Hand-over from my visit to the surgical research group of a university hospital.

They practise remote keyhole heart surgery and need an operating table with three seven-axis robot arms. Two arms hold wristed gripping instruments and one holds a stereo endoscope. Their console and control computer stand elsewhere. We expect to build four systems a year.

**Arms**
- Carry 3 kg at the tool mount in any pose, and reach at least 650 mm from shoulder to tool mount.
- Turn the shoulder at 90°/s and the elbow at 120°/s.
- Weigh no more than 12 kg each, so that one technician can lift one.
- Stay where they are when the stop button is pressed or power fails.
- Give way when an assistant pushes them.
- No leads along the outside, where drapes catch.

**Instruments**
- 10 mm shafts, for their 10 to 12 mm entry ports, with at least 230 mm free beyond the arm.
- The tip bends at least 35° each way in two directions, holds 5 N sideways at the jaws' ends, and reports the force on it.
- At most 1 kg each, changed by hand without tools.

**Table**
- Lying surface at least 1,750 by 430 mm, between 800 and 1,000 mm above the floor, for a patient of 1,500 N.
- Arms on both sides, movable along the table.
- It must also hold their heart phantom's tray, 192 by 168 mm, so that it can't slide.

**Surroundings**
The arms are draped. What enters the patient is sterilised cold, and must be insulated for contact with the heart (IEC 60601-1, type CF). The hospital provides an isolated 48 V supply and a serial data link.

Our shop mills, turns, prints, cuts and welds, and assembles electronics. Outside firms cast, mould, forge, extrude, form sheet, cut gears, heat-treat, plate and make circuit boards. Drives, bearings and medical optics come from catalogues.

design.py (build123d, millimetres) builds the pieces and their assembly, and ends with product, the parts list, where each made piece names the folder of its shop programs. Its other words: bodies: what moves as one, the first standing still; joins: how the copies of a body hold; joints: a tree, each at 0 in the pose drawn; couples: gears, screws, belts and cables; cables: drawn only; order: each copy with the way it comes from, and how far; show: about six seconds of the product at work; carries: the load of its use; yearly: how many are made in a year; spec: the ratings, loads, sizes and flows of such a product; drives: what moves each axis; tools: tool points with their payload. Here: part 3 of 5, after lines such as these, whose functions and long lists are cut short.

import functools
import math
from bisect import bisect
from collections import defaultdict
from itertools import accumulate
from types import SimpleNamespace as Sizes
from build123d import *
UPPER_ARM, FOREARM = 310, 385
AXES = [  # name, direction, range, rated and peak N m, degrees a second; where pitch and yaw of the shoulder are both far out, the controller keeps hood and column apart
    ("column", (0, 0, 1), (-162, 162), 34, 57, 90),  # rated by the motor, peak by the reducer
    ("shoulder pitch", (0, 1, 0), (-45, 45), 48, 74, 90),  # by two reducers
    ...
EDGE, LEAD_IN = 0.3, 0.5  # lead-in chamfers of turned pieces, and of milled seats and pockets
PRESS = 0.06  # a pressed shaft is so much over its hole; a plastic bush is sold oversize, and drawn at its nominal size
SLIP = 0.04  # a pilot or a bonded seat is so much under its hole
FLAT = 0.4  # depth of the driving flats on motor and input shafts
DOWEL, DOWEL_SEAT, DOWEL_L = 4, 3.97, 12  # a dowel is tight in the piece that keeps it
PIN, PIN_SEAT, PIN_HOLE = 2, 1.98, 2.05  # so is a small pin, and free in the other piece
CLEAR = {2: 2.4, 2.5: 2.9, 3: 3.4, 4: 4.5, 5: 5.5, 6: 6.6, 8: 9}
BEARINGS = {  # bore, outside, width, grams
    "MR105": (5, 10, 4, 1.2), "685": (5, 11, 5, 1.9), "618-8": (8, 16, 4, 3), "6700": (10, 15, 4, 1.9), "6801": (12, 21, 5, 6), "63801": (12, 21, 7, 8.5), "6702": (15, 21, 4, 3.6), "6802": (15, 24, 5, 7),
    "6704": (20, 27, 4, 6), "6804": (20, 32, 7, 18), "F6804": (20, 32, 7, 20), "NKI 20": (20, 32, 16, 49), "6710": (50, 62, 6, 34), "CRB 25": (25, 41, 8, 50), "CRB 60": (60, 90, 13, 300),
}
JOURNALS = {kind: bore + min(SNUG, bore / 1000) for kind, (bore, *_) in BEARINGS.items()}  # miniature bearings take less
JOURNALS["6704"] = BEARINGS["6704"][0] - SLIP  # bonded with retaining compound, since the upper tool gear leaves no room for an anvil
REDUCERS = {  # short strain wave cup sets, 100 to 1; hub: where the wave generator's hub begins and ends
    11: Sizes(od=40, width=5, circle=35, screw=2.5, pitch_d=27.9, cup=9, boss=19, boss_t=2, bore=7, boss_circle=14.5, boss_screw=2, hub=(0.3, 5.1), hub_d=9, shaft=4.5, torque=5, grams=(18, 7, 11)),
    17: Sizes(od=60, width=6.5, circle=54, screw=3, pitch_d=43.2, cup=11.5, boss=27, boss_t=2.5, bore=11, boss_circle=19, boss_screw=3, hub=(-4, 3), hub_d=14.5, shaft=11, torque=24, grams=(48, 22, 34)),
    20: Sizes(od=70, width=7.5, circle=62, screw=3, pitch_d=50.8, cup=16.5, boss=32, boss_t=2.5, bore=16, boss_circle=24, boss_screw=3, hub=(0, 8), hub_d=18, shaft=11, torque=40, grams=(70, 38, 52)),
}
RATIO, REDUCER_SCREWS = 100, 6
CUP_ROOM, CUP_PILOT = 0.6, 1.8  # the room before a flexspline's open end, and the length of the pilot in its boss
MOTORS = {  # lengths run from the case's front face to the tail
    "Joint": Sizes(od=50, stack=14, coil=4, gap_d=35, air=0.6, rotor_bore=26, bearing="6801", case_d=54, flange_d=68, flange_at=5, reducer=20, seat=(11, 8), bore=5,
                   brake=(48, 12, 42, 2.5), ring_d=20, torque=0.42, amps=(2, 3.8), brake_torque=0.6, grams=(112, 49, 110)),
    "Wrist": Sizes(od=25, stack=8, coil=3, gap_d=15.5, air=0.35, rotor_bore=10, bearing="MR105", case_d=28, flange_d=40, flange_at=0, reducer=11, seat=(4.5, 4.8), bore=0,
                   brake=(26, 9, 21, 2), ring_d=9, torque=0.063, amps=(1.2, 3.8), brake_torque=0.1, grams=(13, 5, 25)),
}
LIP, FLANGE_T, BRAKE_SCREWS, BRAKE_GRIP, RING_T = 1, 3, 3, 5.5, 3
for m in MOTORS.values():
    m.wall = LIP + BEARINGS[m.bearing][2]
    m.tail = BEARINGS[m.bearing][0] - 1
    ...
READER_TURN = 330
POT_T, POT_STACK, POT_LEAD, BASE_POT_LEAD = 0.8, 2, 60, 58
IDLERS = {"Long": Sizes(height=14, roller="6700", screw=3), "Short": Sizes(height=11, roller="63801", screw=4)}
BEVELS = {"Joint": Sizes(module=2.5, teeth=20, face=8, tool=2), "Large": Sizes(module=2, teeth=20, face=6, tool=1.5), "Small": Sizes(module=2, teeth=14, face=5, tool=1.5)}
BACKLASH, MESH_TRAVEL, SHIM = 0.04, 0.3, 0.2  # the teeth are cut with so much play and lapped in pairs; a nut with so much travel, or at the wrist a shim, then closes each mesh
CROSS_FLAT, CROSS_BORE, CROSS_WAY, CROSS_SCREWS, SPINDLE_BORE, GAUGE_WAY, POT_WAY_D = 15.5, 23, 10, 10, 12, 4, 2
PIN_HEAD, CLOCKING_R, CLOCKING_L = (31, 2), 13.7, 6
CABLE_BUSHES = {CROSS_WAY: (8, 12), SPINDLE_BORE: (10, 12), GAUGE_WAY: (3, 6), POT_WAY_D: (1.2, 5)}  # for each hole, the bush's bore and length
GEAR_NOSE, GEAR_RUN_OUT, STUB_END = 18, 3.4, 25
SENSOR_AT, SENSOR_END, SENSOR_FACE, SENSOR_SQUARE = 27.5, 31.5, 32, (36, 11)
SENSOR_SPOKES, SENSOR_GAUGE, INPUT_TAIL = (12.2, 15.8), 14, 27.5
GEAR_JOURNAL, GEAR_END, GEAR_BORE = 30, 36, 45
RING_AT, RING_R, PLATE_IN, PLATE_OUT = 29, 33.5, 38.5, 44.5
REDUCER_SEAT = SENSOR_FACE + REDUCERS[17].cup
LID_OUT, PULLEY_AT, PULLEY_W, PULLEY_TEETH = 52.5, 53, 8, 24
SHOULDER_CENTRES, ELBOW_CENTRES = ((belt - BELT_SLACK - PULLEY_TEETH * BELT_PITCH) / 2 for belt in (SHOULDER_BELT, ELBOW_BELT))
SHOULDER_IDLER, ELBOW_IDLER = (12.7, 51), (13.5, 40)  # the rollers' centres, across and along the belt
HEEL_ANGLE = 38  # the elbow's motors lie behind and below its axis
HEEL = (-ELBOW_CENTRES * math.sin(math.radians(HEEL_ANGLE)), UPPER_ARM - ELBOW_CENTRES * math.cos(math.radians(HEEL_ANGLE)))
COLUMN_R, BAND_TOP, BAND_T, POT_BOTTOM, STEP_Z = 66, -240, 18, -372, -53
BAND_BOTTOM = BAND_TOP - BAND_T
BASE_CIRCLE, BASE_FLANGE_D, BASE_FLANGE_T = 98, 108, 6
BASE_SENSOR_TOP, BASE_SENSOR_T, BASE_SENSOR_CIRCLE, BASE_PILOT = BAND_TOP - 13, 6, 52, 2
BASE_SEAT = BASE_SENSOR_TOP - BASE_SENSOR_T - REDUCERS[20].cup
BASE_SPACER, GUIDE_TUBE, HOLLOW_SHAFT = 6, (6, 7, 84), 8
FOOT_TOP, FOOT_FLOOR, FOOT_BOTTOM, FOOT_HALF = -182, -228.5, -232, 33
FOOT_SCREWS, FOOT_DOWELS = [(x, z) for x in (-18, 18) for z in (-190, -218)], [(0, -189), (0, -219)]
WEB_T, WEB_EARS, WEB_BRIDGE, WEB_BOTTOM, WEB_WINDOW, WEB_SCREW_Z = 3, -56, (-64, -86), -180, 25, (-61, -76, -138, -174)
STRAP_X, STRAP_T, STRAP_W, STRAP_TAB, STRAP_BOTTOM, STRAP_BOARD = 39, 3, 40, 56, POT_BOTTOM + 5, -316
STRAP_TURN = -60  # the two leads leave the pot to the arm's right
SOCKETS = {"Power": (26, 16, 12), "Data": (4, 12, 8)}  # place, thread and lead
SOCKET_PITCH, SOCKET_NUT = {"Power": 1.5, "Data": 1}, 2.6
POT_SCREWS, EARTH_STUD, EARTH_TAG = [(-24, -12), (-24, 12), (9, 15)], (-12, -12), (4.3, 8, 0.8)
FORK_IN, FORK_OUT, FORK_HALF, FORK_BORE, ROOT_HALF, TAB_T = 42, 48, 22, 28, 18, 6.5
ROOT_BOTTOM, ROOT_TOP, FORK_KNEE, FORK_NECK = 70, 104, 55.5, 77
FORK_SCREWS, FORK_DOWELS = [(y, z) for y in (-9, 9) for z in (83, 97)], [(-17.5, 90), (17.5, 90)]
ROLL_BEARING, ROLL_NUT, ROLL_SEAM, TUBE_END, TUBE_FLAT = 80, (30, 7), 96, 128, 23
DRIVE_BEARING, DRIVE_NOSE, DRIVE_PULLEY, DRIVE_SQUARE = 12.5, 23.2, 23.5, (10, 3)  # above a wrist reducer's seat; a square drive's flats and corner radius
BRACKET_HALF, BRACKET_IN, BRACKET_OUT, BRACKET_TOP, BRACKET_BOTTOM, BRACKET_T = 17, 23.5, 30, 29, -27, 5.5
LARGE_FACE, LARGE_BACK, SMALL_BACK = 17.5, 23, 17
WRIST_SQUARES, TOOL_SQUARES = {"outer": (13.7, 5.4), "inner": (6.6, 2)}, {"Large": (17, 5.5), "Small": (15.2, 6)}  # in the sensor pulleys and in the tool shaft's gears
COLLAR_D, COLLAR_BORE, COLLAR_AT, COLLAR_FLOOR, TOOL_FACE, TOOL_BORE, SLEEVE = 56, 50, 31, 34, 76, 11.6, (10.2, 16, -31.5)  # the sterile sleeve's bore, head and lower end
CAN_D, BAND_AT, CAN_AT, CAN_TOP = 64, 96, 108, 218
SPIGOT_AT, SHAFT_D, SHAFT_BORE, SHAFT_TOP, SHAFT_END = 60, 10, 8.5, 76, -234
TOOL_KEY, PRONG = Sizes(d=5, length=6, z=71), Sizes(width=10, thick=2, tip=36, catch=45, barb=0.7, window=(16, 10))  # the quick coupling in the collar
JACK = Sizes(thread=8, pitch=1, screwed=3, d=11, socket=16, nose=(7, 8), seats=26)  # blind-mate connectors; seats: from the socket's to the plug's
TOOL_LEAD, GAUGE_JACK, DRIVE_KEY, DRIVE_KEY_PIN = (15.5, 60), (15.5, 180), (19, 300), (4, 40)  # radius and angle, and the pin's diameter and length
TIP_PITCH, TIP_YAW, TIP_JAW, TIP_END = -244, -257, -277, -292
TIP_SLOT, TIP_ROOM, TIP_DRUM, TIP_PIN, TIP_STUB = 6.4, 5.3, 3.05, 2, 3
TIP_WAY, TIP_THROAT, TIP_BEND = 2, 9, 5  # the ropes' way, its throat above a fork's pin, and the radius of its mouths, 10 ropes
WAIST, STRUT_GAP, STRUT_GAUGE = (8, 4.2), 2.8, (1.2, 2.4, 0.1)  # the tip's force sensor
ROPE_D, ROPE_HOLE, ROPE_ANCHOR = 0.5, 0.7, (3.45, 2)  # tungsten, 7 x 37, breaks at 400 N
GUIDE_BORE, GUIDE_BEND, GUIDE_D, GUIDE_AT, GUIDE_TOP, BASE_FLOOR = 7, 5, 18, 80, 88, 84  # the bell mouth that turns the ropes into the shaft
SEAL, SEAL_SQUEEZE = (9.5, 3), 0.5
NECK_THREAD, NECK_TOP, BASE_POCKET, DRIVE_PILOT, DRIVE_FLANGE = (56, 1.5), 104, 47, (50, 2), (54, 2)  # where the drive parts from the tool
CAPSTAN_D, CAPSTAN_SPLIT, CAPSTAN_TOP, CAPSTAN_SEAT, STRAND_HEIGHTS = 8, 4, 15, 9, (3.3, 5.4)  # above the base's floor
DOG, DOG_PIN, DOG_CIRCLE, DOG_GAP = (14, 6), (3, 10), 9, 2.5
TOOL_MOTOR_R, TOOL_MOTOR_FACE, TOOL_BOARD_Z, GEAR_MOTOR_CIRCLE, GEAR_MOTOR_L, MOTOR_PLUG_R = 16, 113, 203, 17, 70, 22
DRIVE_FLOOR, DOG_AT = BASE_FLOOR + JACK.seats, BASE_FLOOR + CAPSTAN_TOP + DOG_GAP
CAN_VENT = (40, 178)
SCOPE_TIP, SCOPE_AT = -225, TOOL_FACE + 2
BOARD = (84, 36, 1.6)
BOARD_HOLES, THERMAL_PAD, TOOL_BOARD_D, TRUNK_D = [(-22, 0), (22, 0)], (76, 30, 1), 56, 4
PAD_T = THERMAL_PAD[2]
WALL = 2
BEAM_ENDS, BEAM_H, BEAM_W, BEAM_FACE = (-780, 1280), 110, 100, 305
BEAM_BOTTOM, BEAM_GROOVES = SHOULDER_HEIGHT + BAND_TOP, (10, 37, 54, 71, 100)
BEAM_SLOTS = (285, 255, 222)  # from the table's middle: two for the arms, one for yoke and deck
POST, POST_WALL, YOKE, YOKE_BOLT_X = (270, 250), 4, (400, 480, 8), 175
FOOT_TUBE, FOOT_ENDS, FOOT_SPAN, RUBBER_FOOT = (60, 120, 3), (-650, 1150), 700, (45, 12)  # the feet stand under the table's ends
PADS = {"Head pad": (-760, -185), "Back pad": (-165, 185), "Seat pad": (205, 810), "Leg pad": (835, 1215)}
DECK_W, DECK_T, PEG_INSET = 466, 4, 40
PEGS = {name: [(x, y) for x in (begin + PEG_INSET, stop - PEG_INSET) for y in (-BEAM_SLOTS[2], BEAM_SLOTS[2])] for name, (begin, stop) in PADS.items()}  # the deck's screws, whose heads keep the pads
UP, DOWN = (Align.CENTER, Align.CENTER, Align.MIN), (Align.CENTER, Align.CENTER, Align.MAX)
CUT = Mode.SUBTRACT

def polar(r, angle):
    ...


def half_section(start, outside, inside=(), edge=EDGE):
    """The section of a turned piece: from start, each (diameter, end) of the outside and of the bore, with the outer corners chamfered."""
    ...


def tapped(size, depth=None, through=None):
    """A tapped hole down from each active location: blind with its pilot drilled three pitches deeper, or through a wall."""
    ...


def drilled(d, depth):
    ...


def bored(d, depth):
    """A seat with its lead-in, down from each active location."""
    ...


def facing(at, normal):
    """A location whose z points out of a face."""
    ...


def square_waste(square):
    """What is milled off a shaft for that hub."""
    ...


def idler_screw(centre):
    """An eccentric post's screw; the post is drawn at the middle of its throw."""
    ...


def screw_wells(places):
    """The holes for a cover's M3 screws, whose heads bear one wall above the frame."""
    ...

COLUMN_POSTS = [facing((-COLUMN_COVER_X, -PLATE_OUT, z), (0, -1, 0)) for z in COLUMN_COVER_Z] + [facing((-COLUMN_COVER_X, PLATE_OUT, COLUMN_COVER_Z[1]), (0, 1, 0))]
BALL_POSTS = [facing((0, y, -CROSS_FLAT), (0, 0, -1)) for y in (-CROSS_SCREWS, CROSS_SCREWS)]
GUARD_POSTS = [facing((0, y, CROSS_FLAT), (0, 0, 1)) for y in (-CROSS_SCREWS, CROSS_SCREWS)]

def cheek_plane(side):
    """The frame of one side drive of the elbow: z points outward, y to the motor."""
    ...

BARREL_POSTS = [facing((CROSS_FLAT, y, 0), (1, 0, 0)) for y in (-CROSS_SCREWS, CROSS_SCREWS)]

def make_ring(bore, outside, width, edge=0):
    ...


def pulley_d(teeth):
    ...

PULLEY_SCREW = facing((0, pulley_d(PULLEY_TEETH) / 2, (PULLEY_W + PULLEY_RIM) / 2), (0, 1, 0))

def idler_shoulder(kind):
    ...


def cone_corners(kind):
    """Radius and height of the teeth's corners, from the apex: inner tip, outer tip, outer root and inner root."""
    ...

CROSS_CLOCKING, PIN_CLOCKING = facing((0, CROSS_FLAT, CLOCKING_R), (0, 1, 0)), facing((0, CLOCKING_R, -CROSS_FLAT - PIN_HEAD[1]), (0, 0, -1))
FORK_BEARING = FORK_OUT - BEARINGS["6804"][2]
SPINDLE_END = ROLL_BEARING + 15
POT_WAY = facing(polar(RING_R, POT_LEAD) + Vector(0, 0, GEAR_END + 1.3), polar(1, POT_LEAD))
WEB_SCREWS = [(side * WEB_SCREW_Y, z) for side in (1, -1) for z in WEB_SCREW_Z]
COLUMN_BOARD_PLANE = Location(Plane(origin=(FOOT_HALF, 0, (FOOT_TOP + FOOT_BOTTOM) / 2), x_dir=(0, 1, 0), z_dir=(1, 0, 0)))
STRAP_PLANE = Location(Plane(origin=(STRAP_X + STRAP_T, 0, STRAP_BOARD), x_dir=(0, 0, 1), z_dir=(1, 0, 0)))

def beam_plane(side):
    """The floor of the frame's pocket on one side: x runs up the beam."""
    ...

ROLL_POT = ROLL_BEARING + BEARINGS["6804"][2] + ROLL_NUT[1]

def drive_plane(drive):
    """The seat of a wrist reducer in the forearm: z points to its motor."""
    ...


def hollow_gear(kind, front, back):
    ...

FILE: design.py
def make_lower_tool_gear():
    inner_root, outer_root = cone_corners("Small")[3], cone_corners("Small")[2]
    return hollow_gear("Small", [inner_root[1]], [(outer_root[0], SMALL_BACK)])


COLLAR_SQUARES = {"Small": (-SMALL_BACK, -cone_corners("Small")[3][1]), "Large": (LARGE_FACE, BRACKET_IN - 0.3)}


KEY_SEAT = facing((-COLLAR_D / 2, 0, TOOL_KEY.z), (-1, 0, 0))


def jack_seat(spot, z, way=1):
    return facing(polar(*spot) + Vector(0, 0, z), (0, 0, way))


def make_tool_collar():
    """The bright collar that takes the instrument, in one piece with the hollow shaft of axis 7."""
    with BuildPart() as collar:
        revolve(half_section(BRACKET_BOTTOM + 0.5, [(JOURNALS["6702"], -SMALL_BACK), (TOOL_SQUARES["Large"][0] - 0.3, LARGE_FACE), (JOURNALS["6704"], BRACKET_TOP), (BEARINGS["6704"][0] + 2, COLLAR_AT), (COLLAR_D, TOOL_FACE)],
                             [(TOOL_BORE, COLLAR_FLOOR), (COLLAR_BORE, TOOL_FACE)], 0.4), axis=Axis.Z)
        for kind, (begin, end) in COLLAR_SQUARES.items():
            extrude(Pos(Z=begin) * square_waste(TOOL_SQUARES[kind]), amount=end - begin, mode=CUT)
        with BuildSketch(Plane.XZ):  # the tool's prongs catch in two windows, where finger and thumb free them
            with Locations((0, PRONG.catch - PRONG.window[1] / 2)):
                RectangleRounded(*PRONG.window, 2.6)
        extrude(amount=COLLAR_D, both=True, mode=CUT)
        with Locations(KEY_SEAT):
            drilled(TOOL_KEY.d - 0.03, 5)
        with Locations(jack_seat(TOOL_LEAD, COLLAR_FLOOR)):
            drilled(JACK.thread, COLLAR_FLOOR - COLLAR_AT)
    return collar.part


# ================================================================ Instrument and endoscope
SPIGOT_D = COLLAR_BORE - 0.1
JACK_TAPPED, KEYWAY_FLOOR = JACK.screwed + 2, COLLAR_D / 2 - TOOL_KEY.length - 0.5


def prong_section():
    """A prong bends by its barb's height under 9 N, at 1 % of strain."""
    face, barb = SPIGOT_D / 2 - LEAD_IN, COLLAR_BORE / 2 + PRONG.barb
    return [(face - PRONG.thick, SPIGOT_AT), (face - PRONG.thick, PRONG.tip), (face, PRONG.tip), (barb, PRONG.catch - 2), (barb, PRONG.catch - 0.1), (face, PRONG.catch - 0.1), (face, SPIGOT_AT)]


def tool_spigot(outside, inside, top):
    """What each tool has, below the steps outside and round the steps inside: the spigot, its keyway, two prongs, and its plug's thread with a way up to top."""
    with BuildPart() as prongs:
        with BuildSketch(Plane.XZ):
            Polygon(*prong_section(), align=None)
        revolve(axis=Axis.Z)
        Box(PRONG.width, 2 * COLLAR_D, 2 * TOOL_FACE, mode=Mode.INTERSECT)
    with BuildPart() as tool:
        revolve(half_section(SPIGOT_AT, [(SPIGOT_D, TOOL_FACE), *outside], inside, LEAD_IN), axis=Axis.Z)
        add(prongs.part)
        with BuildSketch(Plane.YZ.offset(-KEYWAY_FLOOR)):
            with Locations((0, SPIGOT_AT)):
                SlotCenterToCenter(2 * (TOOL_KEY.z + 0.5 - SPIGOT_AT), TOOL_KEY.d + 0.05, 90)
                Polygon((-TOOL_KEY.d / 2 - 1, -1), (TOOL_KEY.d / 2 + 1, -1), (TOOL_KEY.d / 2, 3), (-TOOL_KEY.d / 2, 3), align=None)
        extrude(amount=-5, mode=CUT)
        with Locations(jack_seat(TOOL_LEAD, SPIGOT_AT, -1)):
            drilled(JACK.thread, JACK_TAPPED)
            drilled(JACK.thread - JACK.pitch, top - SPIGOT_AT)
    return tool.part


def make_instrument_base():
    """The exchangeable tool's body: it carries shaft, seal and capstans, and insulates them from arm and drive. Tools are sterilised cold; the drive is draped with the arm."""
    (thread, pitch), (_, seat, width, _), seal_seat = NECK_THREAD, BEARINGS["685"], GUIDE_AT - SEAL[1] + SEAL_SQUEEZE
    with BuildPart() as base:
        add(tool_spigot([(CAN_D, BAND_AT), (thread - 1.6 * pitch, BAND_AT + 2.5), (thread, NECK_TOP)],
                        [(GUIDE_BORE + 0.6, seal_seat), (SEAL[0], GUIDE_AT), (GUIDE_D, BASE_FLOOR), (BASE_POCKET, NECK_TOP - DRIVE_PILOT[1]), (DRIVE_PILOT[0], NECK_TOP)], BASE_FLOOR))
        with Locations(facing((0, 0, SPIGOT_AT), (0, 0, -1))):
            bored(SHAFT_D - PRESS, SHAFT_TOP - SPIGOT_AT)
        for z, way in ((BASE_FLOOR, 1), (SPIGOT_AT, -1)):
            with Locations(*[jack_seat((TOOL_MOTOR_R, angle), z, way) for angle in (0, 120, 240)]):
                bored(seat - 0.05, width)
                drilled(seat - 2, BASE_FLOOR - SPIGOT_AT)
        with Locations(jack_seat(TOOL_LEAD, BASE_FLOOR), jack_seat(GAUGE_JACK, BASE_FLOOR)):
            drilled(JACK.thread, JACK_TAPPED)
            drilled(JACK.thread - JACK.pitch, JACK_TAPPED + 2)
        with Locations(jack_seat(DRIVE_KEY, BASE_FLOOR)):
            bored(DRIVE_KEY_PIN[0] + 0.1, BASE_FLOOR - TOOL_MOTOR_FACE + DRIVE_KEY_PIN[1] + 1)
    return base.part


def strand_spots():
    """Where the six strands leave the bell mouth for the shaft."""
    return [polar((GUIDE_BORE - ROPE_D) / 2, angle + 22 * hand) for angle in (0, 120, 240) for hand in (1, -1)]


def make_shaft_seal():
    """The ropes and the gauges' lead are drawn through it with a needle; it keeps gas and blood out of the base."""
    with BuildPart() as seal:
        Cylinder(SEAL[0] / 2, SEAL[1], align=UP)
        with Locations((0, 0), *strand_spots()):
            Hole(ROPE_D / 2)
    return seal.part


def make_rope_guide():  # the ropes pull it into its seat, onto the seal
    bore, rim = GUIDE_BORE / 2, (GUIDE_D + PRESS) / 2
    with BuildPart() as guide:
        with BuildSketch(Plane.XZ):
            with BuildLine():
                walls = Polyline((rim, GUIDE_TOP), (rim, GUIDE_AT + EDGE), (rim - EDGE, GUIDE_AT), (bore, GUIDE_AT), (bore, GUIDE_TOP - GUIDE_BEND))
                TangentArc(walls @ 1, walls @ 0, tangent=(0, 1))
            make_face()
        revolve(axis=Axis.Z)
    return guide.part


def make_motor_plate():
    """The drive's floor: three gear motors stand on it, and their dogs, two plugs and a guide pin hang under it."""
    (pilot, depth), (flange, thick), floor = DRIVE_PILOT, DRIVE_FLANGE, TOOL_MOTOR_FACE - DRIVE_FLOOR
    with BuildPart() as plate:
        revolve(half_section(NECK_TOP - depth + 0.2, [(pilot - 0.1, NECK_TOP), (flange, NECK_TOP + thick), (pilot, TOOL_MOTOR_FACE)], [(BASE_POCKET, DRIVE_FLOOR), (0, TOOL_MOTOR_FACE)]), axis=Axis.Z)
        with Locations((0, 0, TOOL_MOTOR_FACE)):
            with PolarLocations(TOOL_MOTOR_R, 3):
                drilled(10.1, floor)
                with GridLocations(1, GEAR_MOTOR_CIRCLE, 1, 2):
                    drilled(CLEAR[2], floor)
            tapped(3, through=floor)
            with Locations(polar(*TOOL_LEAD), polar(*GAUGE_JACK)):
                drilled(JACK.thread, floor)
            with Locations(polar(*DRIVE_KEY)):
                drilled(DOWEL_SEAT, floor)
    return plate.part


def make_coupling_ring():
    """The bright, notched union nut, captive on the drive: it draws the drive onto the tool, and jacks it off again."""
    thread, lip = NECK_THREAD[0], NECK_TOP + DRIVE_FLANGE[1]
    with BuildPart() as ring:
        revolve(half_section(BAND_AT + 0.2, [(CAN_D, CAN_AT - 0.2), (CAN_D - 2 * WALL - 0.3, CAN_AT + 3)], [(thread, lip - 2.5), (thread + 0.6, lip), (DRIVE_PILOT[0] + 0.5, CAN_AT + 3)]), axis=Axis.Z)
        with BuildSketch(Plane.XY.offset(BAND_AT)):
            with PolarLocations(CAN_D / 2 + 3, 9, 20):
                RectangleRounded(10, 11, 2.6)
        extrude(amount=7, mode=CUT)
    return ring.part


CAN_POST = [Pos(Z=TOOL_BOARD_Z + BOARD[2])]


def make_instrument_can():
    with BuildPart() as can:
        revolve(half_section(CAN_AT, [(CAN_D, CAN_TOP)], [(CAN_D - 2 * WALL, CAN_TOP - WALL), (0, CAN_TOP)], 0), axis=Axis.Z)
        fillet(can.edges().group_by(Axis.Z)[-1], 2)
        with Locations(*CAN_POST):
            Cylinder(4.6, CAN_TOP - 1 - TOOL_BOARD_Z - BOARD[2], align=UP)
        screw_wells(CAN_POST)
        with Locations(facing(polar(CAN_D / 2, CAN_VENT[0]) + Vector(0, 0, CAN_VENT[1]), polar(1, CAN_VENT[0]))):
            drilled(4, 4)
    return can.part


CAPSTAN_FLANGE, CAPSTAN_PILOT, CAPSTAN_SLOT = CAPSTAN_D + 3, (5, CAPSTAN_SPLIT + 2), (1.2, 1.5)
STRAND_HOLE = (CAPSTAN_D + ROPE_HOLE + 0.2) / 2
ROPE_BALL, BALL_SEAT = (1.3, 1.2), facing((STRAND_HOLE, 0, 0.3), (0, 0, -1))  # the pocket for a strand's ball


def make_capstan():
    """The lower drum, for one strand. A screwdriver holds it from below while its head is turned to tighten the other strand."""
    end = SPIGOT_AT - BASE_FLOOR
    with BuildPart() as capstan:
        revolve(half_section(end, [(JOURNALS["685"], 0), (6.5, 0.3), (CAPSTAN_FLANGE, 2.3), (CAPSTAN_D, CAPSTAN_SPLIT), (CAPSTAN_PILOT[0] - SLIP, CAPSTAN_PILOT[1])], edge=0.2), axis=Axis.Z)
        with Locations((0, 0, CAPSTAN_PILOT[1])):
            tapped(3, 6)
        with Locations((STRAND_HOLE, 0, 2.3)):
            drilled(ROPE_HOLE, 0.8)
        with Locations(BALL_SEAT):
            drilled(*ROPE_BALL)
        with Locations((0, 0, end)):
            Box(CAPSTAN_SLOT[0], 8, CAPSTAN_SLOT[1], align=UP, mode=CUT)
    return capstan.part


def make_capstan_head():
    """The upper drum and the slot for the drive's dog; one screw clamps it, with 1.3 N m to spare."""
    split = CAPSTAN_SPLIT
    with BuildPart() as head:
        revolve(half_section(split, [(CAPSTAN_FLANGE, split + 0.6), (CAPSTAN_D, split + 2.4), (CAPSTAN_FLANGE, split + 3.2), (CAPSTAN_D, CAPSTAN_TOP - 4.5), (DOG[0] - 1, CAPSTAN_TOP)],
                             [(CAPSTAN_PILOT[0], CAPSTAN_PILOT[1] + 0.5), (CLEAR[3], CAPSTAN_SEAT), (6, CAPSTAN_TOP)], 0.2), axis=Axis.Z)
        with Locations((STRAND_HOLE, 0, split + 3.2)):
            drilled(ROPE_HOLE, 3.2)
        with Locations((0, 0, CAPSTAN_TOP)):
            Box(DOG_PIN[0] + 0.05, 2 * DOG[0], 3, align=DOWN, mode=CUT)
    return head.part


DOG_SEATS = [Pos(0, side * DOG_CIRCLE / 2) * Rot(Y=180) for side in (1, -1)]


def dog_bore():
    """For the gear motor's shaft with its flat."""
    with BuildSketch() as bore:
        Circle(2 + SLIP / 2)
        split(bisect_by=Plane.YZ.offset(1.5 + SLIP / 2), keep=Keep.BOTTOM)
    return bore.sketch


def make_drive_dog():
    """Its two ceramic pins turn the capstan, and keep the motor's shaft from the ropes."""
    with BuildPart() as dog:
        revolve(half_section(0, [DOG]), axis=Axis.Z)
        extrude(dog_bore(), amount=DOG[1], mode=CUT)
        with Locations(*DOG_SEATS):
            drilled(DOG_PIN[0] + 0.05, DOG[1])
    return dog.part


def make_instrument_shaft():
    """Its top end is knurled for the base."""
    return make_ring(SHAFT_BORE, SHAFT_D, SHAFT_TOP - SHAFT_END)


def tip_mouth(throat, end):
    """The rounded mouth of the ropes' way, from the height of its throat to that of its end."""
    spread = TIP_BEND - math.sqrt(TIP_BEND ** 2 - (end - throat) ** 2)
    with BuildSketch(Plane.XZ) as mouth:
        with BuildLine():
            arc = TangentArc((TIP_WAY / 2, throat), (TIP_WAY / 2 + spread, end), tangent=(0, end - throat))
            Polyline(arc @ 1, (0, end), (0, throat), arc @ 0)
        make_face()
    return mouth.sketch


def pin_seats(height, way, half):
    return [facing(Vector(way) * side * half + Vector(0, 0, height), Vector(way) * side) for side in (1, -1)]

TONGUE_HALF, STUB_SEAT = TIP_SLOT / 2 - 0.05, 1.3


def tip_piece(top, bottom, fork, tongue=None):
    """A ball-ended link of the instrument's tip: a fork at the bottom and, across it, a tongue at the top; fork and tongue are their pins' directions.
    The tongue is the drum for the link's own two strands. It turns on two stubs, so that the other strands pass through the joint's centre."""
    shoulder = top - TIP_ROOM if tongue else top
    with BuildPart() as link:
        with BuildSketch(Plane.XZ):
            with BuildLine():
                ball = CenterArc((0, bottom), SHAFT_D / 2, -60, 60)
                Polyline(ball @ 1, (SHAFT_D / 2, shoulder), (0, shoulder), (0, (ball @ 0).Y), ball @ 0)
            make_face()
        revolve(axis=Axis.Z)
        if tongue:
            with BuildSketch(Plane(origin=(0, 0, top), x_dir=(0, 0, 1), z_dir=tongue)):
                Circle(TIP_DRUM)
                Rectangle(TIP_ROOM, 2 * TIP_DRUM, align=(Align.MAX, Align.CENTER))
            extrude(amount=TONGUE_HALF, both=True)
            revolve(tip_mouth(top, top + TIP_DRUM + 0.2), axis=Axis.Z, mode=CUT)
            with Locations(*pin_seats(top, tongue, TONGUE_HALF)):
                drilled(TIP_PIN + 0.05, STUB_SEAT)
            with Locations(*rope_anchors(top, tongue)):
                drilled(ROPE_HOLE, ROPE_ANCHOR[1])
        else:
            revolve(half_section(top - 1, [(SHAFT_BORE - SLIP, top + 8)]), axis=Axis.Z)
        with Locations((0, 0, top + 8 * (not tongue))):
            drilled(TIP_WAY, top + 8 - bottom)
        revolve(tip_mouth(bottom + TIP_THROAT, bottom + TIP_ROOM), axis=Axis.Z, mode=CUT)
        with Locations(Location(Plane(origin=(0, 0, bottom), x_dir=fork))):
            with Locations((0, 0, TIP_ROOM)):
                Box(TIP_SLOT, 20, 20, align=DOWN, mode=CUT)
            Cylinder(TIP_PIN / 2, 20, rotation=(0, 90, 0), mode=CUT)
    return link.part


def rope_anchors(top, tongue):
    return [Pos(side * ROPE_ANCHOR[0] * tongue[1], side * ROPE_ANCHOR[0] * tongue[0], top - TIP_ROOM) for side in (1, -1)]


def make_tip_clevis():
    return tip_piece(SHAFT_END, TIP_PITCH, (0, 1, 0))


def make_tip_link():
    return tip_piece(TIP_PITCH, TIP_YAW, (1, 0, 0), (0, 1, 0))


WAIST_Z = (TIP_YAW + TIP_JAW) / 2
STRUT_GAPS = [facing(polar(WAIST[0] / 2, angle) + Vector(0, 0, WAIST_Z), polar(1, angle)) for angle in (0, 60, 120)]
STRUTS = [Pos(Z=WAIST_Z) * Rot(Z=angle) for angle in range(30, 360, 60)]


def make_tip_sensor():
    """Three cross holes in its waist leave six struts of 0.8 mm2, each with a gauge: 10 N across the jaws strain them by 170 millionths. The ropes' pull is known from the motors' currents."""
    with BuildPart() as sensor:
        add(tip_piece(TIP_YAW, TIP_JAW, (0, 1, 0), (1, 0, 0)))
        add(Pos(Z=WAIST_Z - WAIST[1] / 2) * make_ring(WAIST[0], SHAFT_D + 1, WAIST[1]), mode=CUT)
        with Locations(*STRUT_GAPS):
            drilled(STRUT_GAP, WAIST[0] + 0.1)
    return sensor.part


def make_strut_gauge():
    width, height, thick = STRUT_GAUGE
    with BuildPart() as foil:
        add(Pos(Z=-height / 2) * make_ring(WAIST[0], WAIST[0] + 2 * thick, height))
        Box(SHAFT_D, width, height, align=(Align.MIN, Align.CENTER, Align.CENTER), mode=Mode.INTERSECT)
    return foil.part


def make_gauge_potting():
    """Seals and insulates the gauges, flush with the tip."""
    with BuildPart() as potting:
        add(Pos(Z=WAIST_Z - WAIST[1] / 2) * make_ring(WAIST[0], SHAFT_D, WAIST[1]))
        add([strut * make_strut_gauge() for strut in STRUTS], mode=CUT)
    return potting.part


JAW_ANCHORS = [facing(polar(TIP_DRUM, angle) + Vector(0, 0, TONGUE_HALF / 2), polar(1, angle)) for angle in (75, -60)]


def make_jaw():
    """Its eye is half as wide as the fork, and is the drum for its strands; the other jaw is the same piece turned round."""
    length, half = TIP_JAW - TIP_END, TONGUE_HALF
    with BuildPart() as jaw:
        with BuildSketch():
            Circle(TIP_DRUM)
            Polygon((0, 0), (length, 0), (length, 1), (0, 3), align=None)
            Circle(TIP_PIN / 2 + 0.025, mode=CUT)
        extrude(amount=half - 0.025)
        with BuildSketch(Plane.XY.offset(-half - 0.025)):  # the nose is as wide as the fork
            Polygon((0, 0), (length, 0), (length, 1), (0, 3), align=None)
            Circle(TIP_ROOM, mode=CUT)
        extrude(amount=half + 0.025)
        with Locations(*JAW_ANCHORS):
            drilled(ROPE_HOLE, 1.5)
    return jaw.part


def make_sterile_sleeve():
    """Loose in the wrist's bore: it is sterilised with the tool and put in first, and keeps the tool's shaft clean and insulated."""
    bore, head, end = SLEEVE
    with BuildPart() as sleeve:
        revolve(half_section(end, [(TOOL_BORE - 0.2, COLLAR_FLOOR), (head, SPIGOT_AT - 0.2)], [(bore, SPIGOT_AT - 0.2)]), axis=Axis.Z)
    return sleeve.part


def make_scope_holder():  # it insulates the endoscope from the arm
    return tool_spigot([(COLLAR_D, SCOPE_AT)], [(SHAFT_D + SLIP, SCOPE_AT)], SCOPE_AT)


# ================================================================ Boards
def make_joint_board():
    with BuildPart() as board:
        Box(*BOARD, align=UP)
        with Locations(*BOARD_HOLES):
            Hole(1.35)
    return board.part


def make_instrument_board():
    with BuildPart() as board:
        Cylinder(TOOL_BOARD_D / 2, BOARD[2], align=UP)
        Hole(1.6)
    return board.part


# ================================================================ Table
def beam_section():
    """An extrusion with 8 mm T-slots: three underneath, one in the rebate for the deck, and two in the finely grooved outer face, which lies toward -x."""
    rebate = BEAM_FACE - DECK_W / 2 - 0.5
    with BuildSketch() as section:
        Rectangle(BEAM_W, BEAM_H, align=(Align.MIN, Align.MIN))
        chamfer(section.vertices(), 3)
        with Locations((rebate, BEAM_H - DECK_T)):
            Rectangle(BEAM_W, BEAM_H, align=(Align.MIN, Align.MIN), mode=CUT)
        slots = [Pos(BEAM_FACE - y, 0) for y in BEAM_SLOTS] + [Pos(0, z) * Rot(Z=-90) for z in (20, BEAM_H - 22)] + [Pos(BEAM_FACE - BEAM_SLOTS[2], BEAM_H - DECK_T) * Rot(Z=180)]
        with Locations(*slots):
            Rectangle(8, 10, mode=CUT)
            with Locations((0, 4)):
                Rectangle(16, 7, align=(Align.CENTER, Align.MIN), mode=CUT)
        Polygon((14, 14), (BEAM_W - 3, 14), (BEAM_W - 3, BEAM_H - DECK_T - 14), (rebate - 3, BEAM_H - DECK_T - 14), (rebate - 3, BEAM_H - 3), (14, BEAM_H - 3), align=None, mode=CUT)
        with Locations((3, 32)):
            Rectangle(12, BEAM_H - 66, align=(Align.MIN, Align.MIN), mode=CUT)
        with Locations(*[(0, z) for z in BEAM_GROOVES]):
            RegularPolygon(1, 4, mode=CUT)
    return section.sketch


def make_table_beam():
    with BuildPart() as beam:
        extrude(beam_section(), amount=(BEAM_ENDS[1] - BEAM_ENDS[0]) / 2, both=True)
    return beam.part


POST_H = BEAM_BOTTOM - YOKE[2] - RUBBER_FOOT[1]
YOKE_BOLTS = [(x, y) for x in (-YOKE_BOLT_X, 0, YOKE_BOLT_X) for y in (-BEAM_SLOTS[2], BEAM_SLOTS[2])]
DECK_SCREWS = [peg for pegs in PEGS.values() for peg in pegs]
RAIL_L = FOOT_ENDS[1] - FOOT_ENDS[0] - FOOT_TUBE[0]


def make_box_tube(width, height, wall, length):
    with BuildPart() as tube:
        with BuildSketch():
            RectangleRounded(width, height, 2 * wall)
            RectangleRounded(width - 2 * wall, height - 2 * wall, wall, mode=CUT)
        extrude(amount=length)
    return tube.part


def make_table_post():
    return make_box_tube(*POST, POST_WALL, POST_H)


def make_table_yoke():
    with BuildPart() as yoke:
        with BuildSketch():
            RectangleRounded(*YOKE[:2], 15)
            RectangleRounded(POST[0] - 50, POST[1] - 50, 20, mode=CUT)
            with Locations(*YOKE_BOLTS):
                Circle(CLEAR[8] / 2, mode=CUT)
        extrude(amount=YOKE[2])
    return yoke.part


def make_table_rail():  # one on each side of the post
    return make_box_tube(*FOOT_TUBE, RAIL_L)


def make_table_foot():  # one across each end of the rails
    return make_box_tube(*FOOT_TUBE, FOOT_SPAN)


def make_table_deck():
    """Closes the top between the beams, under all pads."""
    begin, end = PADS["Head pad"][0], PADS["Leg pad"][1]
    with BuildPart() as deck:
        with BuildSketch():
            with Locations(((begin + end) / 2, 0)):
                RectangleRounded(end - begin, DECK_W, 10)
            with Locations(*DECK_SCREWS):
                Circle(CLEAR[8] / 2, mode=CUT)
        extrude(amount=DECK_T)
    return deck.part


# ================================================================ Putting it together
PLACES, BODIES = defaultdict(list), defaultdict(list, table=[])
JOINS, JOINTS, COUPLES, DRIVES, TOOLS, CABLES, SCREWS, SET_SCREWS, PINS = [], [], [], [], [], [], {}, {}, {}


def point(frame, at=(0, 0, 0)):
    return [round(v, 3) for v in (frame * Pos(*at)).position]


def direction(frame, way=(0, 0, 1)):
    return [round(v, 6) for v in (frame * Pos(*way)).position - frame.position]


def place(piece, frame, body):
    PLACES[piece].append(frame)
    BODIES[body].append(name := f"{piece}-{len(PLACES[piece])}")
    return name


def join(kind, *pairs):
    JOINS.extend([a, b, kind] for a, b in zip(pairs[::2], pairs[1::2]))


def hinge(name, on, moves, frame, way=(0, 0, 1), **more):
    JOINTS.append({"name": name, "type": "hinge", "on": on, "moves": moves, "at": point(frame), "axis": direction(frame, way), **more})


def circle_of(frame, diameter, count, start=0):
    return [frame * Pos(polar(diameter / 2, start + 360 * k / count)) for k in range(count)]


class Steps(list):
    """An order of assembly. Whatever is put comes from the direction way of the frame."""
    OUT, IN = (0, 0, 1), (0, 0, -1)

    def put(self, copies, frame=None, way=OUT, travel=60):
        copies = [copies] if isinstance(copies, str) else list(copies)
        self.append({"put": copies, **({"from": direction(frame, way), "travel": travel} if self else {})})
        return copies[0] if len(copies) == 1 else copies

    def new(self, piece, frame, body, way=OUT, travel=60):
        return self.put(place(piece, frame, body), frame, way, travel)

    def group(self, name, steps, frame, way=OUT, travel=80):
        self.append({"group": name, "steps": steps})
        self.append({"put": ["@" + name], "from": direction(frame, way), "travel": travel})

    def screws(self, size, length, seats, body, sunk=0):
        """Screws on seats whose z points to the head. In metal they get medium thread locker, as do set screws and ring nuts."""
        SCREWS[piece := f"Screw M{size}x{length}"] = size, length
        for way in dict.fromkeys(tuple(round(v, 3) for v in direction(seat)) for seat in seats):
            alike = [seat for seat in seats if tuple(round(v, 3) for v in direction(seat)) == way]
            self.put([place(piece, seat, body) for seat in alike], alike[0], travel=length + sunk + 3)

    def set_screw(self, size, length, tip, body):
        SET_SCREWS[piece := f"Set screw M{size}x{length}"] = size, length
        self.new(piece, tip * Pos(Z=length), body, travel=length + 5)

    def dowels(self, seats, body, pressed_in):
        for dowel in self.put([place("Dowel", seat * Pos(Z=-DOWEL_L), body) for seat in seats], seats[0], travel=DOWEL_L + 3):
            join("press", dowel, pressed_in)

    def pin(self, d, length, head, body, pressed_in):
        PINS[piece := f"Pin {d}x{length}"] = d, length
        join("press", self.new(piece, head * Pos(Z=-length), body, travel=length + 5), pressed_in)

    def cable_bush(self, hole, mouth, body, pressed_in):
        join("press", self.new(f"Cable bush {hole}", mouth * Pos(Z=1 - CABLE_BUSHES[hole][1]), body, travel=25), pressed_in)

    def needles(self, kind, frame, outer_body, inner_body, pressed_in):
        join("press", self.put([place(f"Needle bearing {kind} cup", frame, outer_body), place(f"Needle bearing {kind} needles", frame, inner_body)], frame, travel=30)[0], pressed_in)

    def bearing(self, kind, frame, outer_body, inner_body, way=OUT, travel=30):
        return self.put([place(f"Bearing {kind} outer ring", frame, outer_body), place(f"Bearing {kind} inner ring", frame, inner_body)], frame, way, travel)

    def cover(self, piece, frame, body, posts, way, travel=90, screw=8):
        name = self.new(piece, frame, body, way, travel)
        self.screws(3, screw, [frame * post * Pos(Z=WALL) for post in posts], body, 18)
        return name

    def board(self, frame, body):
        self.new("Thermal pad", frame, body, travel=25)
        self.new("Joint board", frame * Pos(Z=PAD_T), body, travel=25)
        self.screws(2.5, 6, [frame * Pos(*hole, PAD_T + BOARD[2]) for hole in BOARD_HOLES], body)
        return Sizes(body=body, at=frame * Pos(Z=PAD_T + BOARD[2]))


OUT, IN, FLIP = Steps.OUT, Steps.IN, Rot(Y=180)


def motor_unit(kind, at, body, rotor, hollow=False):
    """Case, stator, shaft on two bearings, brake and angle sensor; at is the case's front face, with z to the tail."""
    m, unit, spindle, back = MOTORS[kind], Steps(), Steps(), Steps()
    case = unit.new(f"{kind} motor case", at, body)
    front = unit.bearing(m.bearing, at * Pos(Z=LIP), body, rotor, travel=40)
    stator = unit.new(f"{kind} motor stator", at * Pos(Z=m.stack_at), body)
    shaft = spindle.new(f"{'Hollow' if hollow else kind} motor shaft", at, rotor)
    magnets = spindle.new(f"{kind} motor rotor", at * Pos(Z=m.stack_at - 1), rotor)
    unit.group(f"{rotor} shaft", spindle, at)
    lid = back.new(f"{kind} motor lid", at * Pos(Z=m.lid_at), body)
    rear = back.bearing(m.bearing, at * Pos(Z=m.lid_at), body, rotor, IN)
    unit.group(f"{rotor} lid", back, at, travel=40)
    brake_at = at * Pos(Z=m.brake_at)
    brake = unit.put([place(f"{kind} brake", brake_at, body), place(f"{kind} brake disc", brake_at, rotor)], at, travel=30)
    unit.screws(m.brake[3], 10, circle_of(brake_at * Pos(Z=BRAKE_GRIP), m.brake[2], BRAKE_SCREWS, 30), body)
    sensor = unit.put([place(f"{kind} motor angle reader", at * Pos(Z=m.ring_at - 0.5) * Rot(Z=READER_TURN), body), place(f"{kind} motor angle ring", at * Pos(Z=m.ring_at), rotor)], at, travel=15)
    join("press", front[0], case, front[1], shaft, rear[0], lid, rear[1], shaft)
    join("glue", brake[1], shaft, stator, case, magnets, shaft, lid, case, sensor[0], brake[0], sensor[1], shaft)
    hinge(rotor, body, rotor, at)
    return Sizes(steps=unit, shaft=shaft, by=[stator, magnets], at=at, body=body, sizes=m)


def gauge(steps, frame, sensor, body, way=OUT):
    """A full bridge of strain gauges on a spoke."""
    join("glue", steps.new("Strain gauge bridge", frame, body, way, 10), sensor)


def lock_pulley(steps, frame, body, way):
    """A small pulley slides onto its shaft, and its set screw bears on the flat."""
    pulley = steps.new("Motor pulley", frame, body, way, 20)
    steps.set_screw(3, 4, frame * PULLEY_SCREW * Pos(Z=(MOTORS["Joint"].seat[0] - SLIP - pulley_d(PULLEY_TEETH)) / 2 - FLAT), body)
    return pulley


def slide_belt(steps, piece, frame, body):
    """With its roller off, a belt is hooked behind one pulley's flange and walked onto the other's open end."""
    steps.append({"put": [belt := place(piece, frame, body)], "in_place": "wound"})
    return belt


def idler(steps, kind, seat, body, drive, pulley, belt):
    unit, roller = Steps(), f"{drive} roller"
    post = unit.new(f"{kind} idler post", seat, body)
    outer, inner = unit.bearing(IDLERS[kind].roller, seat * Pos(Z=idler_shoulder(kind)), roller, body, travel=10)
    join("press", inner, post)
    steps.group(roller, unit, seat, travel=30)
    hinge(roller, body, roller, seat)
    return {"follows": roller, "drive": drive, "between": [outer, pulley], "belt": belt, "crossed": True}


def differential(name, carrier_frame, roll, swing, link, carrier, output, pin):
    """The cross with its pin, the output gear on z and, on each side of y, a side gear with its nut."""
    steps, sides, wheel = Steps(), {}, Steps()
    cross = steps.new("Cross", carrier_frame * Rot(X=-90), carrier)
    steps.pin(PIN, CLOCKING_L, carrier_frame * PIN_CLOCKING, carrier, cross)
    pin = steps.new(pin, carrier_frame, carrier, IN, 130)
    join("glue", pin, cross)
    for way in ((0, 1, 0), (0, -1, 0)):
        steps.cable_bush(GAUGE_WAY, carrier_frame * facing((CROSS_BORE / 2 - 1.5) * Vector(way), way), carrier, pin)
    output_gear = wheel.new("Output gear", carrier_frame * Rot(Z=roll), output)
    rings = wheel.bearing("NKI 20", carrier_frame * Pos(Z=GEAR_NOSE), output, carrier, IN)
    join("press", rings[0], output_gear)
    join("glue", rings[1], pin)
    steps.group(f"{name} output gear", wheel, carrier_frame, travel=100)
    for side, turn in (("left", 0), ("right", 180)):
        body, stub, wheel = f"{name} {side} gear", carrier_frame * Rot(Z=turn) * Rot(X=-90), Steps()
        frame = stub * Rot(Z=180 / BEVELS["Joint"].teeth - roll)
        gear = wheel.new("Bevel gear", frame, body)
        rings = wheel.bearing("F6804", frame * Pos(Z=GEAR_NOSE), body, carrier)
        outer, inner = wheel.bearing("6710", frame * Pos(Z=GEAR_JOURNAL), link, body)
        join("glue", wheel.new("Joint potentiometer wiper", frame * Pos(Z=GEAR_END), body, travel=10), gear)
        steps.group(body, wheel, frame, travel=100)
        steps.new("Gear nut", stub * Pos(Z=STUB_END), carrier, travel=25)
        join("press", rings[0], gear, rings[1], cross, inner, gear)
        hinge(body, carrier, body, frame, range=[roll - swing, roll + swing])
        sides[side] = Sizes(body=body, frame=frame, gear=gear, ring=outer, output_gear=output_gear)
    return steps, sides, cross, pin


def fork_side(steps, piece, frame, link, side, way):
    """One plate of a fork with the track of its potentiometer; its bearing comes on the side gear."""
    plate_steps, side.plate = Steps(), frame
    plate = plate_steps.new(piece, frame, link)
    join("glue", plate_steps.new("Joint potentiometer track", frame * Pos(Z=GEAR_END + POT_STACK - POT_T), link, IN, 20), plate)
    plate_steps.cable_bush(POT_WAY_D, frame * POT_WAY * Pos(Z=-0.5), link, plate)
    join("press", side.ring, plate)
    steps.group(f"{side.body} plate", plate_steps, frame, way)


def belted_motor(steps, frame, link, side, centres, leads, screws):
    """A motor unit through a fork's plate, with its leads turned toward the direction leads."""
    at = frame * Pos(0, centres, LID_OUT) * FLIP
    toward = direction(at.inverse(), leads)
    at *= Rot(Z=60 * round(math.degrees(math.atan2(toward[1], toward[0])) / 60))
    side.motor = motor = motor_unit("Joint", at, link, f"{side.body} motor")
    motor.pulley = lock_pulley(motor.steps, at * FLIP * Pos(Z=PULLEY_AT - LID_OUT), f"{side.body} motor", OUT)
    steps.group(f"{side.body} motor unit", motor.steps, frame)
    count, length = screws
    steps.screws(3, length, circle_of(frame * Pos(0, centres, PLATE_OUT + FLANGE_T), REDUCERS[20].circle, count, 30), link)


def side_reducer(steps, frame, link, side, belt, roller):
    """Torque sensor, strain wave set and lid with the input shaft, which go in behind a side gear as one unit, and the belt to the motor."""
    r, seat, body = REDUCERS[17], frame * Pos(Z=REDUCER_SEAT), f"{side.body} input"
    unit, lid_steps = Steps(), Steps()
    sensor = unit.new("Torque sensor", side.frame * Pos(Z=SENSOR_AT), side.body)
    gauge(unit, side.frame * Rot(Z=45) * Pos(SENSOR_GAUGE, 0, SENSOR_AT) * FLIP, sensor, side.body)
    tail = unit.bearing("MR105", side.frame * Pos(Z=INPUT_TAIL), side.body, body, IN, 10)
    side.flexspline = unit.new("Reducer 17 flexspline", side.frame * Pos(Z=REDUCER_SEAT), side.body, travel=30)
    unit.screws(r.boss_screw, 6, circle_of(side.frame * Pos(Z=SENSOR_FACE + r.boss_t), r.boss_circle, REDUCER_SCREWS), side.body)
    unit.new("Reducer 17 circular spline", seat, link, travel=20)
    lid = lid_steps.new("Reducer lid", seat, link)
    rings = lid_steps.bearing("6801", seat * Pos(Z=r.hub[1]), link, body, IN)
    shaft = lid_steps.new("Input shaft", seat, body, travel=30)
    side.generator = lid_steps.new("Reducer 17 wave generator", seat, body, IN, 20)
    pulley = lock_pulley(lid_steps, frame * Pos(Z=PULLEY_AT + PULLEY_W) * FLIP, body, IN)
    join("press", rings[0], lid, rings[1], shaft, tail[0], sensor, tail[1], shaft)
    join("glue", sensor, side.gear, side.generator, shaft, side.flexspline, sensor)  # the bonded face trebles what the six screws hold
    unit.group(f"{body} lid", lid_steps, frame, travel=30)  # the shaft's tail is pressed in while its bearing's inner ring stands on an anvil
    steps.group(f"{body} unit", unit, frame, travel=30)
    steps.screws(r.screw, 14, circle_of(frame * Pos(Z=LID_OUT), r.circle, REDUCER_SCREWS, 30), link)
    belt = slide_belt(steps, belt, frame * Pos(Z=PULLEY_AT + PULLEY_W / 2) * Rot(Y=180 * (roller[0] < 0)), link)
    side.idler = idler(steps, "Long", frame * Pos(*roller, PLATE_OUT), link, body, pulley, belt)
    steps.screws(3, 20, [frame * Pos(*idler_screw(roller), PLATE_OUT + IDLERS["Long"].height)], link)
    hinge(body, link, body, frame)
    side.input, side.belt = body, {"follows": f"{side.body} motor", "drive": body, "between": [side.motor.pulley, pulley], "belt": belt}


def couple_pair(sides, pitch, roll):
    for side, drive in zip(sides.values(), (pitch, sides["right"].body)):
        COUPLES.append({"follows": side.body, "drive": roll, "ratio": -1, "between": [side.gear, side.output_gear]})
        COUPLES.append({"follows": side.input, "drive": drive, "ratio": -RATIO, "between": [side.generator, side.flexspline], "unit": True})
        COUPLES.extend([side.belt, side.idler])


def build_base(arm):
    """Axis 1 on the mounting plate: the column's foot on a crossed roller bearing, and sensor, reducer and motor in line below it."""
    steps, r, column, rotor = Steps(), REDUCERS[20], arm.bodies[1], f"{arm.name} column motor"
    base, turned = arm.base, arm.frames[1]
    plate = steps.new("Mounting plate", base * Pos(Z=BAND_BOTTOM), "table")
    rings = steps.bearing("CRB 60", base * Pos(Z=BASE_SENSOR_TOP), "table", column)
    clamp = steps.new("Base clamp ring", base * Pos(Z=BAND_TOP), "table")
    steps.screws(4, 12, circle_of(base * Pos(Z=BAND_TOP + FLANGE_T), BASE_CIRCLE, 6, 30), "table")
    join("glue", steps.new("Column potentiometer track", base * Pos(Z=BAND_TOP + FLANGE_T), "table"), clamp)
    footing = Steps()
    foot = footing.new("Column foot", turned, column)
    join("glue", footing.new("Column potentiometer wiper", turned * Pos(Z=BAND_TOP + FLANGE_T + POT_STACK - POT_T), column, IN), foot)
    steps.group(f"{arm.name} column foot", footing, base)  # pressed in while an anvil backs the inner ring through the plate's bore
    sensing, below = Steps(), turned * Pos(Z=BASE_SENSOR_TOP - BASE_SENSOR_T)
    sensor = sensing.new("Base torque sensor", below, column)
    gauge(sensing, turned * Rot(Z=45) * Pos(19, 0, BASE_SENSOR_TOP), sensor, column)
    flexspline = sensing.new("Reducer 20 flexspline", turned * Pos(Z=BASE_SEAT) * FLIP, column)
    sensing.screws(r.boss_screw, 8, circle_of(below * FLIP * Pos(Z=r.boss_t), r.boss_circle, REDUCER_SCREWS), column)
    steps.group(f"{arm.name} base sensor", sensing, base, IN)
    steps.screws(3, 30, circle_of(turned * Pos(Z=FOOT_FLOOR), BASE_SENSOR_CIRCLE, 6), column)
    arm.pot = pot = base * Rot(Z=STRAP_TURN)
    steps.new("Base housing", pot * Pos(Z=BAND_BOTTOM), "table", IN)
    steps.screws(4, 12, circle_of(pot * Pos(Z=BAND_BOTTOM - BASE_FLANGE_T) * FLIP, BASE_CIRCLE, 6, 30), "table")
    seat, turn = pot * Pos(Z=BASE_SEAT) * FLIP, Rot(Z=240)
    steps.new("Reducer 20 circular spline", seat, "table")
    steps.new("Base spacer", seat * Pos(Z=r.width), "table")
    motor = motor_unit("Joint", seat * Pos(Z=r.width + BASE_SPACER - MOTORS["Joint"].flange_at) * turn, "table", rotor, hollow=True)
    generator = motor.steps.new("Reducer 20 wave generator", seat * turn, rotor, IN, 20)
    steps.group(f"{rotor} unit", motor.steps, seat)
    steps.screws(r.screw, 20, circle_of(seat * Pos(Z=r.width + BASE_SPACER + FLANGE_T), r.circle, REDUCER_SCREWS, 30), "table")
    join("glue", steps.new("Guide tube", turned * Pos(Z=BASE_SENSOR_TOP) * FLIP, column, travel=100), sensor)
    join("press", rings[0], plate, rings[1], foot)
    join("glue", generator, motor.shaft, flexspline, sensor, sensor, foot)
    arm.foot = foot
    COUPLES.append({"follows": rotor, "drive": arm.joints[0], "ratio": RATIO, "between": [generator, flexspline], "unit": True})
    carrier = Steps()
    carrier.new("Base strap", pot, "table")
    for kind, (x, _, _) in SOCKETS.items():
        carrier.new(f"{kind} socket", pot * Pos(x, 0, STRAP_BOTTOM + STRAP_T), "table", travel=25)
        carrier.new(f"{kind} socket nut", pot * Pos(x, 0, STRAP_BOTTOM - SOCKET_NUT), "table", IN, 15)
    carrier.new("Earth tag", pot * Pos(*EARTH_STUD, STRAP_BOTTOM + STRAP_T), "table", travel=10)
    carrier.screws(4, 6, [pot * Pos(*EARTH_STUD, STRAP_BOTTOM + STRAP_T + EARTH_TAG[2])], "table")
    steps.group(f"{arm.name} strap", carrier, base, IN, 120)
    steps.screws(4, 8, circle_of(pot * Pos(Z=BAND_BOTTOM - BASE_FLANGE_T - STRAP_T) * FLIP, BASE_CIRCLE, 2), "table")
    arm.boards = [steps.board(pot * STRAP_PLANE, "table")]
    steps.cover(f"{arm.cover} base pot", pot, "table", [facing((x, y, STRAP_BOTTOM), (0, 0, -1)) for x, y in POT_SCREWS], IN, 130, 5)
    arm.motors.append(motor)
    return steps


def build_shoulder(arm, steps):
    """The column's two plates close on the differential; the upper arm's fork closes on its pin."""
    (_, column, ball, upper), (_, turned, tilted, swung) = arm.bodies[:4], arm.frames[:4]
    gears, sides, cross, pin = differential(f"{arm.name} shoulder", tilted * Rot(Y=90), arm.angles[2], AXES[2][2][1], column, ball, upper, "Shoulder pin")
    for piece, posts, way in (("guard", GUARD_POSTS, OUT), ("ball", BALL_POSTS, IN)):
        gears.cable_bush(CROSS_WAY, tilted * facing(CROSS_FLAT * Vector(way), way), ball, cross)
        gears.cover(f"{arm.cover} shoulder {piece}", tilted, ball, posts, way)
    planes = [turned * Rot(Z=turn) * Rot(X=-90) for turn in (0, 180)]
    for frame, side in zip(planes, sides.values()):
        fork_side(steps, "Column plate", frame, column, side, OUT)
        steps.screws(4, 12, [frame * Pos(x, -z, PLATE_OUT) for x, z in FOOT_SCREWS], column)
        steps.dowels([frame * Pos(x, -z, PLATE_OUT) for x, z in FOOT_DOWELS], column, arm.foot)
        if frame is planes[0]:
            steps.group(f"{arm.name} shoulder differential", gears, frame, IN, 100)
    for frame, side in zip(planes, sides.values()):
        belted_motor(steps, frame, column, side, SHOULDER_CENTRES, direction(turned, (0.5, 0, -0.8)), (3, 8))
        side_reducer(steps, frame, column, side, "Shoulder belt", SHOULDER_IDLER)
        arm.motors.append(side.motor)
    couple_pair(sides, *arm.joints[1:3])
    for turn in (0, 180):
        face = turned * Rot(Z=turn) * Location(Plane.YZ.offset(RING_R))
        steps.new("Column web", face, column, travel=30)
        steps.screws(3, 8, [face * Pos(*hole, WEB_T) for hole in WEB_SCREWS], column)
    arm.boards.append(steps.board(turned * COLUMN_BOARD_PLANE, column))
    for turn in (0, 180):
        steps.cover(f"{arm.cover} column shell", turned * Rot(Z=turn), column, COLUMN_POSTS, (-1, 0, 0), screw=6)
    for piece, turn in (("Fork arm front", 0), ("Fork arm rear", 180)):
        leg, outward = Steps(), Rot(Y=90 - turn)
        fork = leg.new(piece, swung * Rot(Z=turn), upper)
        rings = leg.bearing("6804", swung * outward * Pos(Z=FORK_BEARING), upper, ball)
        steps.group(f"{upper} {piece.lower()}", leg, swung * outward, travel=60)
        steps.new("Gear nut", tilted * outward * Pos(Z=FORK_OUT), ball, travel=20)
        join("press", rings[0], fork, rings[1], pin)
        if not turn:
            join("glue", fork, sides["left"].output_gear)  # the square drives; retaining compound takes up its play
    beam = Steps()
    arm.frame = beam.new("Upper arm frame", swung, upper)
    beam.cable_bush(CROSS_WAY, swung * facing((0, 0, ROOT_BOTTOM), IN), upper, arm.frame)
    steps.group(f"{upper} frame", beam, swung, travel=60)
    for side in (1, -1):
        steps.dowels([swung * facing((side * (ROOT_HALF + TAB_T), y, z), (side, 0, 0)) for y, z in FORK_DOWELS], upper, arm.frame)
    steps.screws(5, 16, [swung * facing((side * (ROOT_HALF + TAB_T), y, z), (side, 0, 0)) for side in (1, -1) for y, z in FORK_SCREWS], upper)
    arm.shoulder = sides


def build_elbow(arm, steps):
    """The cheek plates close on the second differential, whose spindle carries the forearm's roll tube."""
    (upper, barrel, forearm), (swung, bent, rolled) = arm.bodies[3:6], arm.frames[3:6]
    gears, sides, _, spindle = differential(f"{arm.name} elbow", bent, arm.angles[4], AXES[4][2][1], upper, barrel, forearm, "Elbow spindle")
    arm.tube = tube = gears.new("Roll tube", rolled, forearm, travel=90)
    rings = gears.bearing("6804", rolled * Pos(Z=ROLL_BEARING), forearm, barrel, travel=60)
    nut = gears.new("Spindle nut", bent * Pos(Z=ROLL_BEARING + BEARINGS["6804"][2]), barrel)
    join("glue", gears.new("Roll potentiometer wiper", bent * Pos(Z=ROLL_POT), barrel), nut)
    join("glue", gears.new("Roll potentiometer track", rolled * Pos(Z=ROLL_POT + POT_STACK - POT_T), forearm), tube)
    for z, way in ((-CROSS_FLAT - PIN_HEAD[1], IN), (SPINDLE_END, OUT)):
        gears.cable_bush(SPINDLE_BORE, bent * facing((0, 0, z), way), barrel, spindle)
    join("press", rings[0], tube, rings[1], spindle)
    join("glue", tube, sides["left"].output_gear)
    for turn in (0, 180):
        gears.cover(f"{arm.cover} elbow barrel", bent * Rot(Z=turn), barrel, BARREL_POSTS, (1, 0, 0), 60)
    join("glue", steps.new(f"{arm.cover} elbow throat", swung, upper, (-HEEL[0], 0, UPPER_ARM - HEEL[1]), 30), arm.frame)
    back = polar(1, 240 - HEEL_ANGLE)
    for hand, side in zip((1, -1), sides.values()):
        frame = swung * cheek_plane(hand)
        fork_side(steps, "Cheek plate", frame, upper, side, OUT)
        belted_motor(steps, frame, upper, side, ELBOW_CENTRES, direction(swung, (back.X, 0, back.Y)), (REDUCER_SCREWS, 16))
        if hand == 1:
            steps.group(f"{arm.name} elbow differential", gears, frame, IN, 100)
    for hand, side in zip((1, -1), sides.values()):
        side_reducer(steps, swung * cheek_plane(hand), upper, side, "Elbow belt", (-hand * ELBOW_IDLER[0], ELBOW_IDLER[1]))
        arm.motors.append(side.motor)
    couple_pair(sides, *arm.joints[3:5])
    arm.boards.append(steps.board(swung * beam_plane(1), upper))
    arm.elbow = sides


def wrist_drive(arm, steps, name, drive):
    """A motor and a strain wave set in line across the forearm, with a pulley on their output."""
    r, forearm, output, rotor = REDUCERS[11], arm.bodies[5], f"{arm.name} wrist {name} drive", f"{arm.name} wrist {name} motor"
    seat = arm.frames[5] * drive_plane(drive)
    outward, turned, width = seat * FLIP, seat * Rot(Z=180), BEARINGS["6801"][2]
    rings = [steps.bearing("6801", outward * Pos(Z=DRIVE_BEARING + k * width), forearm, output, IN, 50) for k in (1, 0)]
    cup = Steps()
    shaft = cup.new("Wrist drive shaft", outward, output)
    flexspline = cup.new("Reducer 11 flexspline", seat, output)
    cup.screws(r.boss_screw, 4, circle_of(seat * Pos(Z=r.boss_t - r.cup), r.boss_circle, REDUCER_SCREWS), output)
    steps.group(f"{output} cup", cup, seat, travel=60)
    pulley = steps.new("Wrist drive pulley", outward * Pos(Z=DRIVE_PULLEY), output, travel=20)
    steps.new("Reducer 11 circular spline", seat, forearm)
    motor = motor_unit("Wrist", turned * Pos(Z=r.width + CUP_ROOM), forearm, rotor)
    generator = motor.steps.new("Reducer 11 wave generator", turned, rotor, IN, 20)
    steps.group(f"{rotor} unit", motor.steps, seat, travel=40)
    steps.screws(r.screw, 14, circle_of(seat * Pos(Z=r.width + CUP_ROOM + FLANGE_T), r.circle, REDUCER_SCREWS, 30), forearm)
    for outer, inner in rings:
        join("press", outer, arm.spine, inner, shaft)
    join("glue", pulley, shaft, generator, motor.shaft)
    hinge(output, forearm, output, outward)
    arm.motors.append(motor)
    return output, pulley, {"follows": rotor, "drive": output, "ratio": RATIO, "between": [generator, flexspline], "unit": True}


def shimmed(steps, name, frame, bearing, body):
    """A gear shaft with the shim that is picked to close its mesh, pressed into the bearing at that height."""
    unit = Steps()
    shaft = unit.new(f"{name} gear shaft", frame, body)
    unit.new(f"{name} shim", frame * Pos(Z=bearing - SHIM), body, travel=70)
    steps.group(f"{body} shaft", unit, frame, IN, 100)
    return shaft
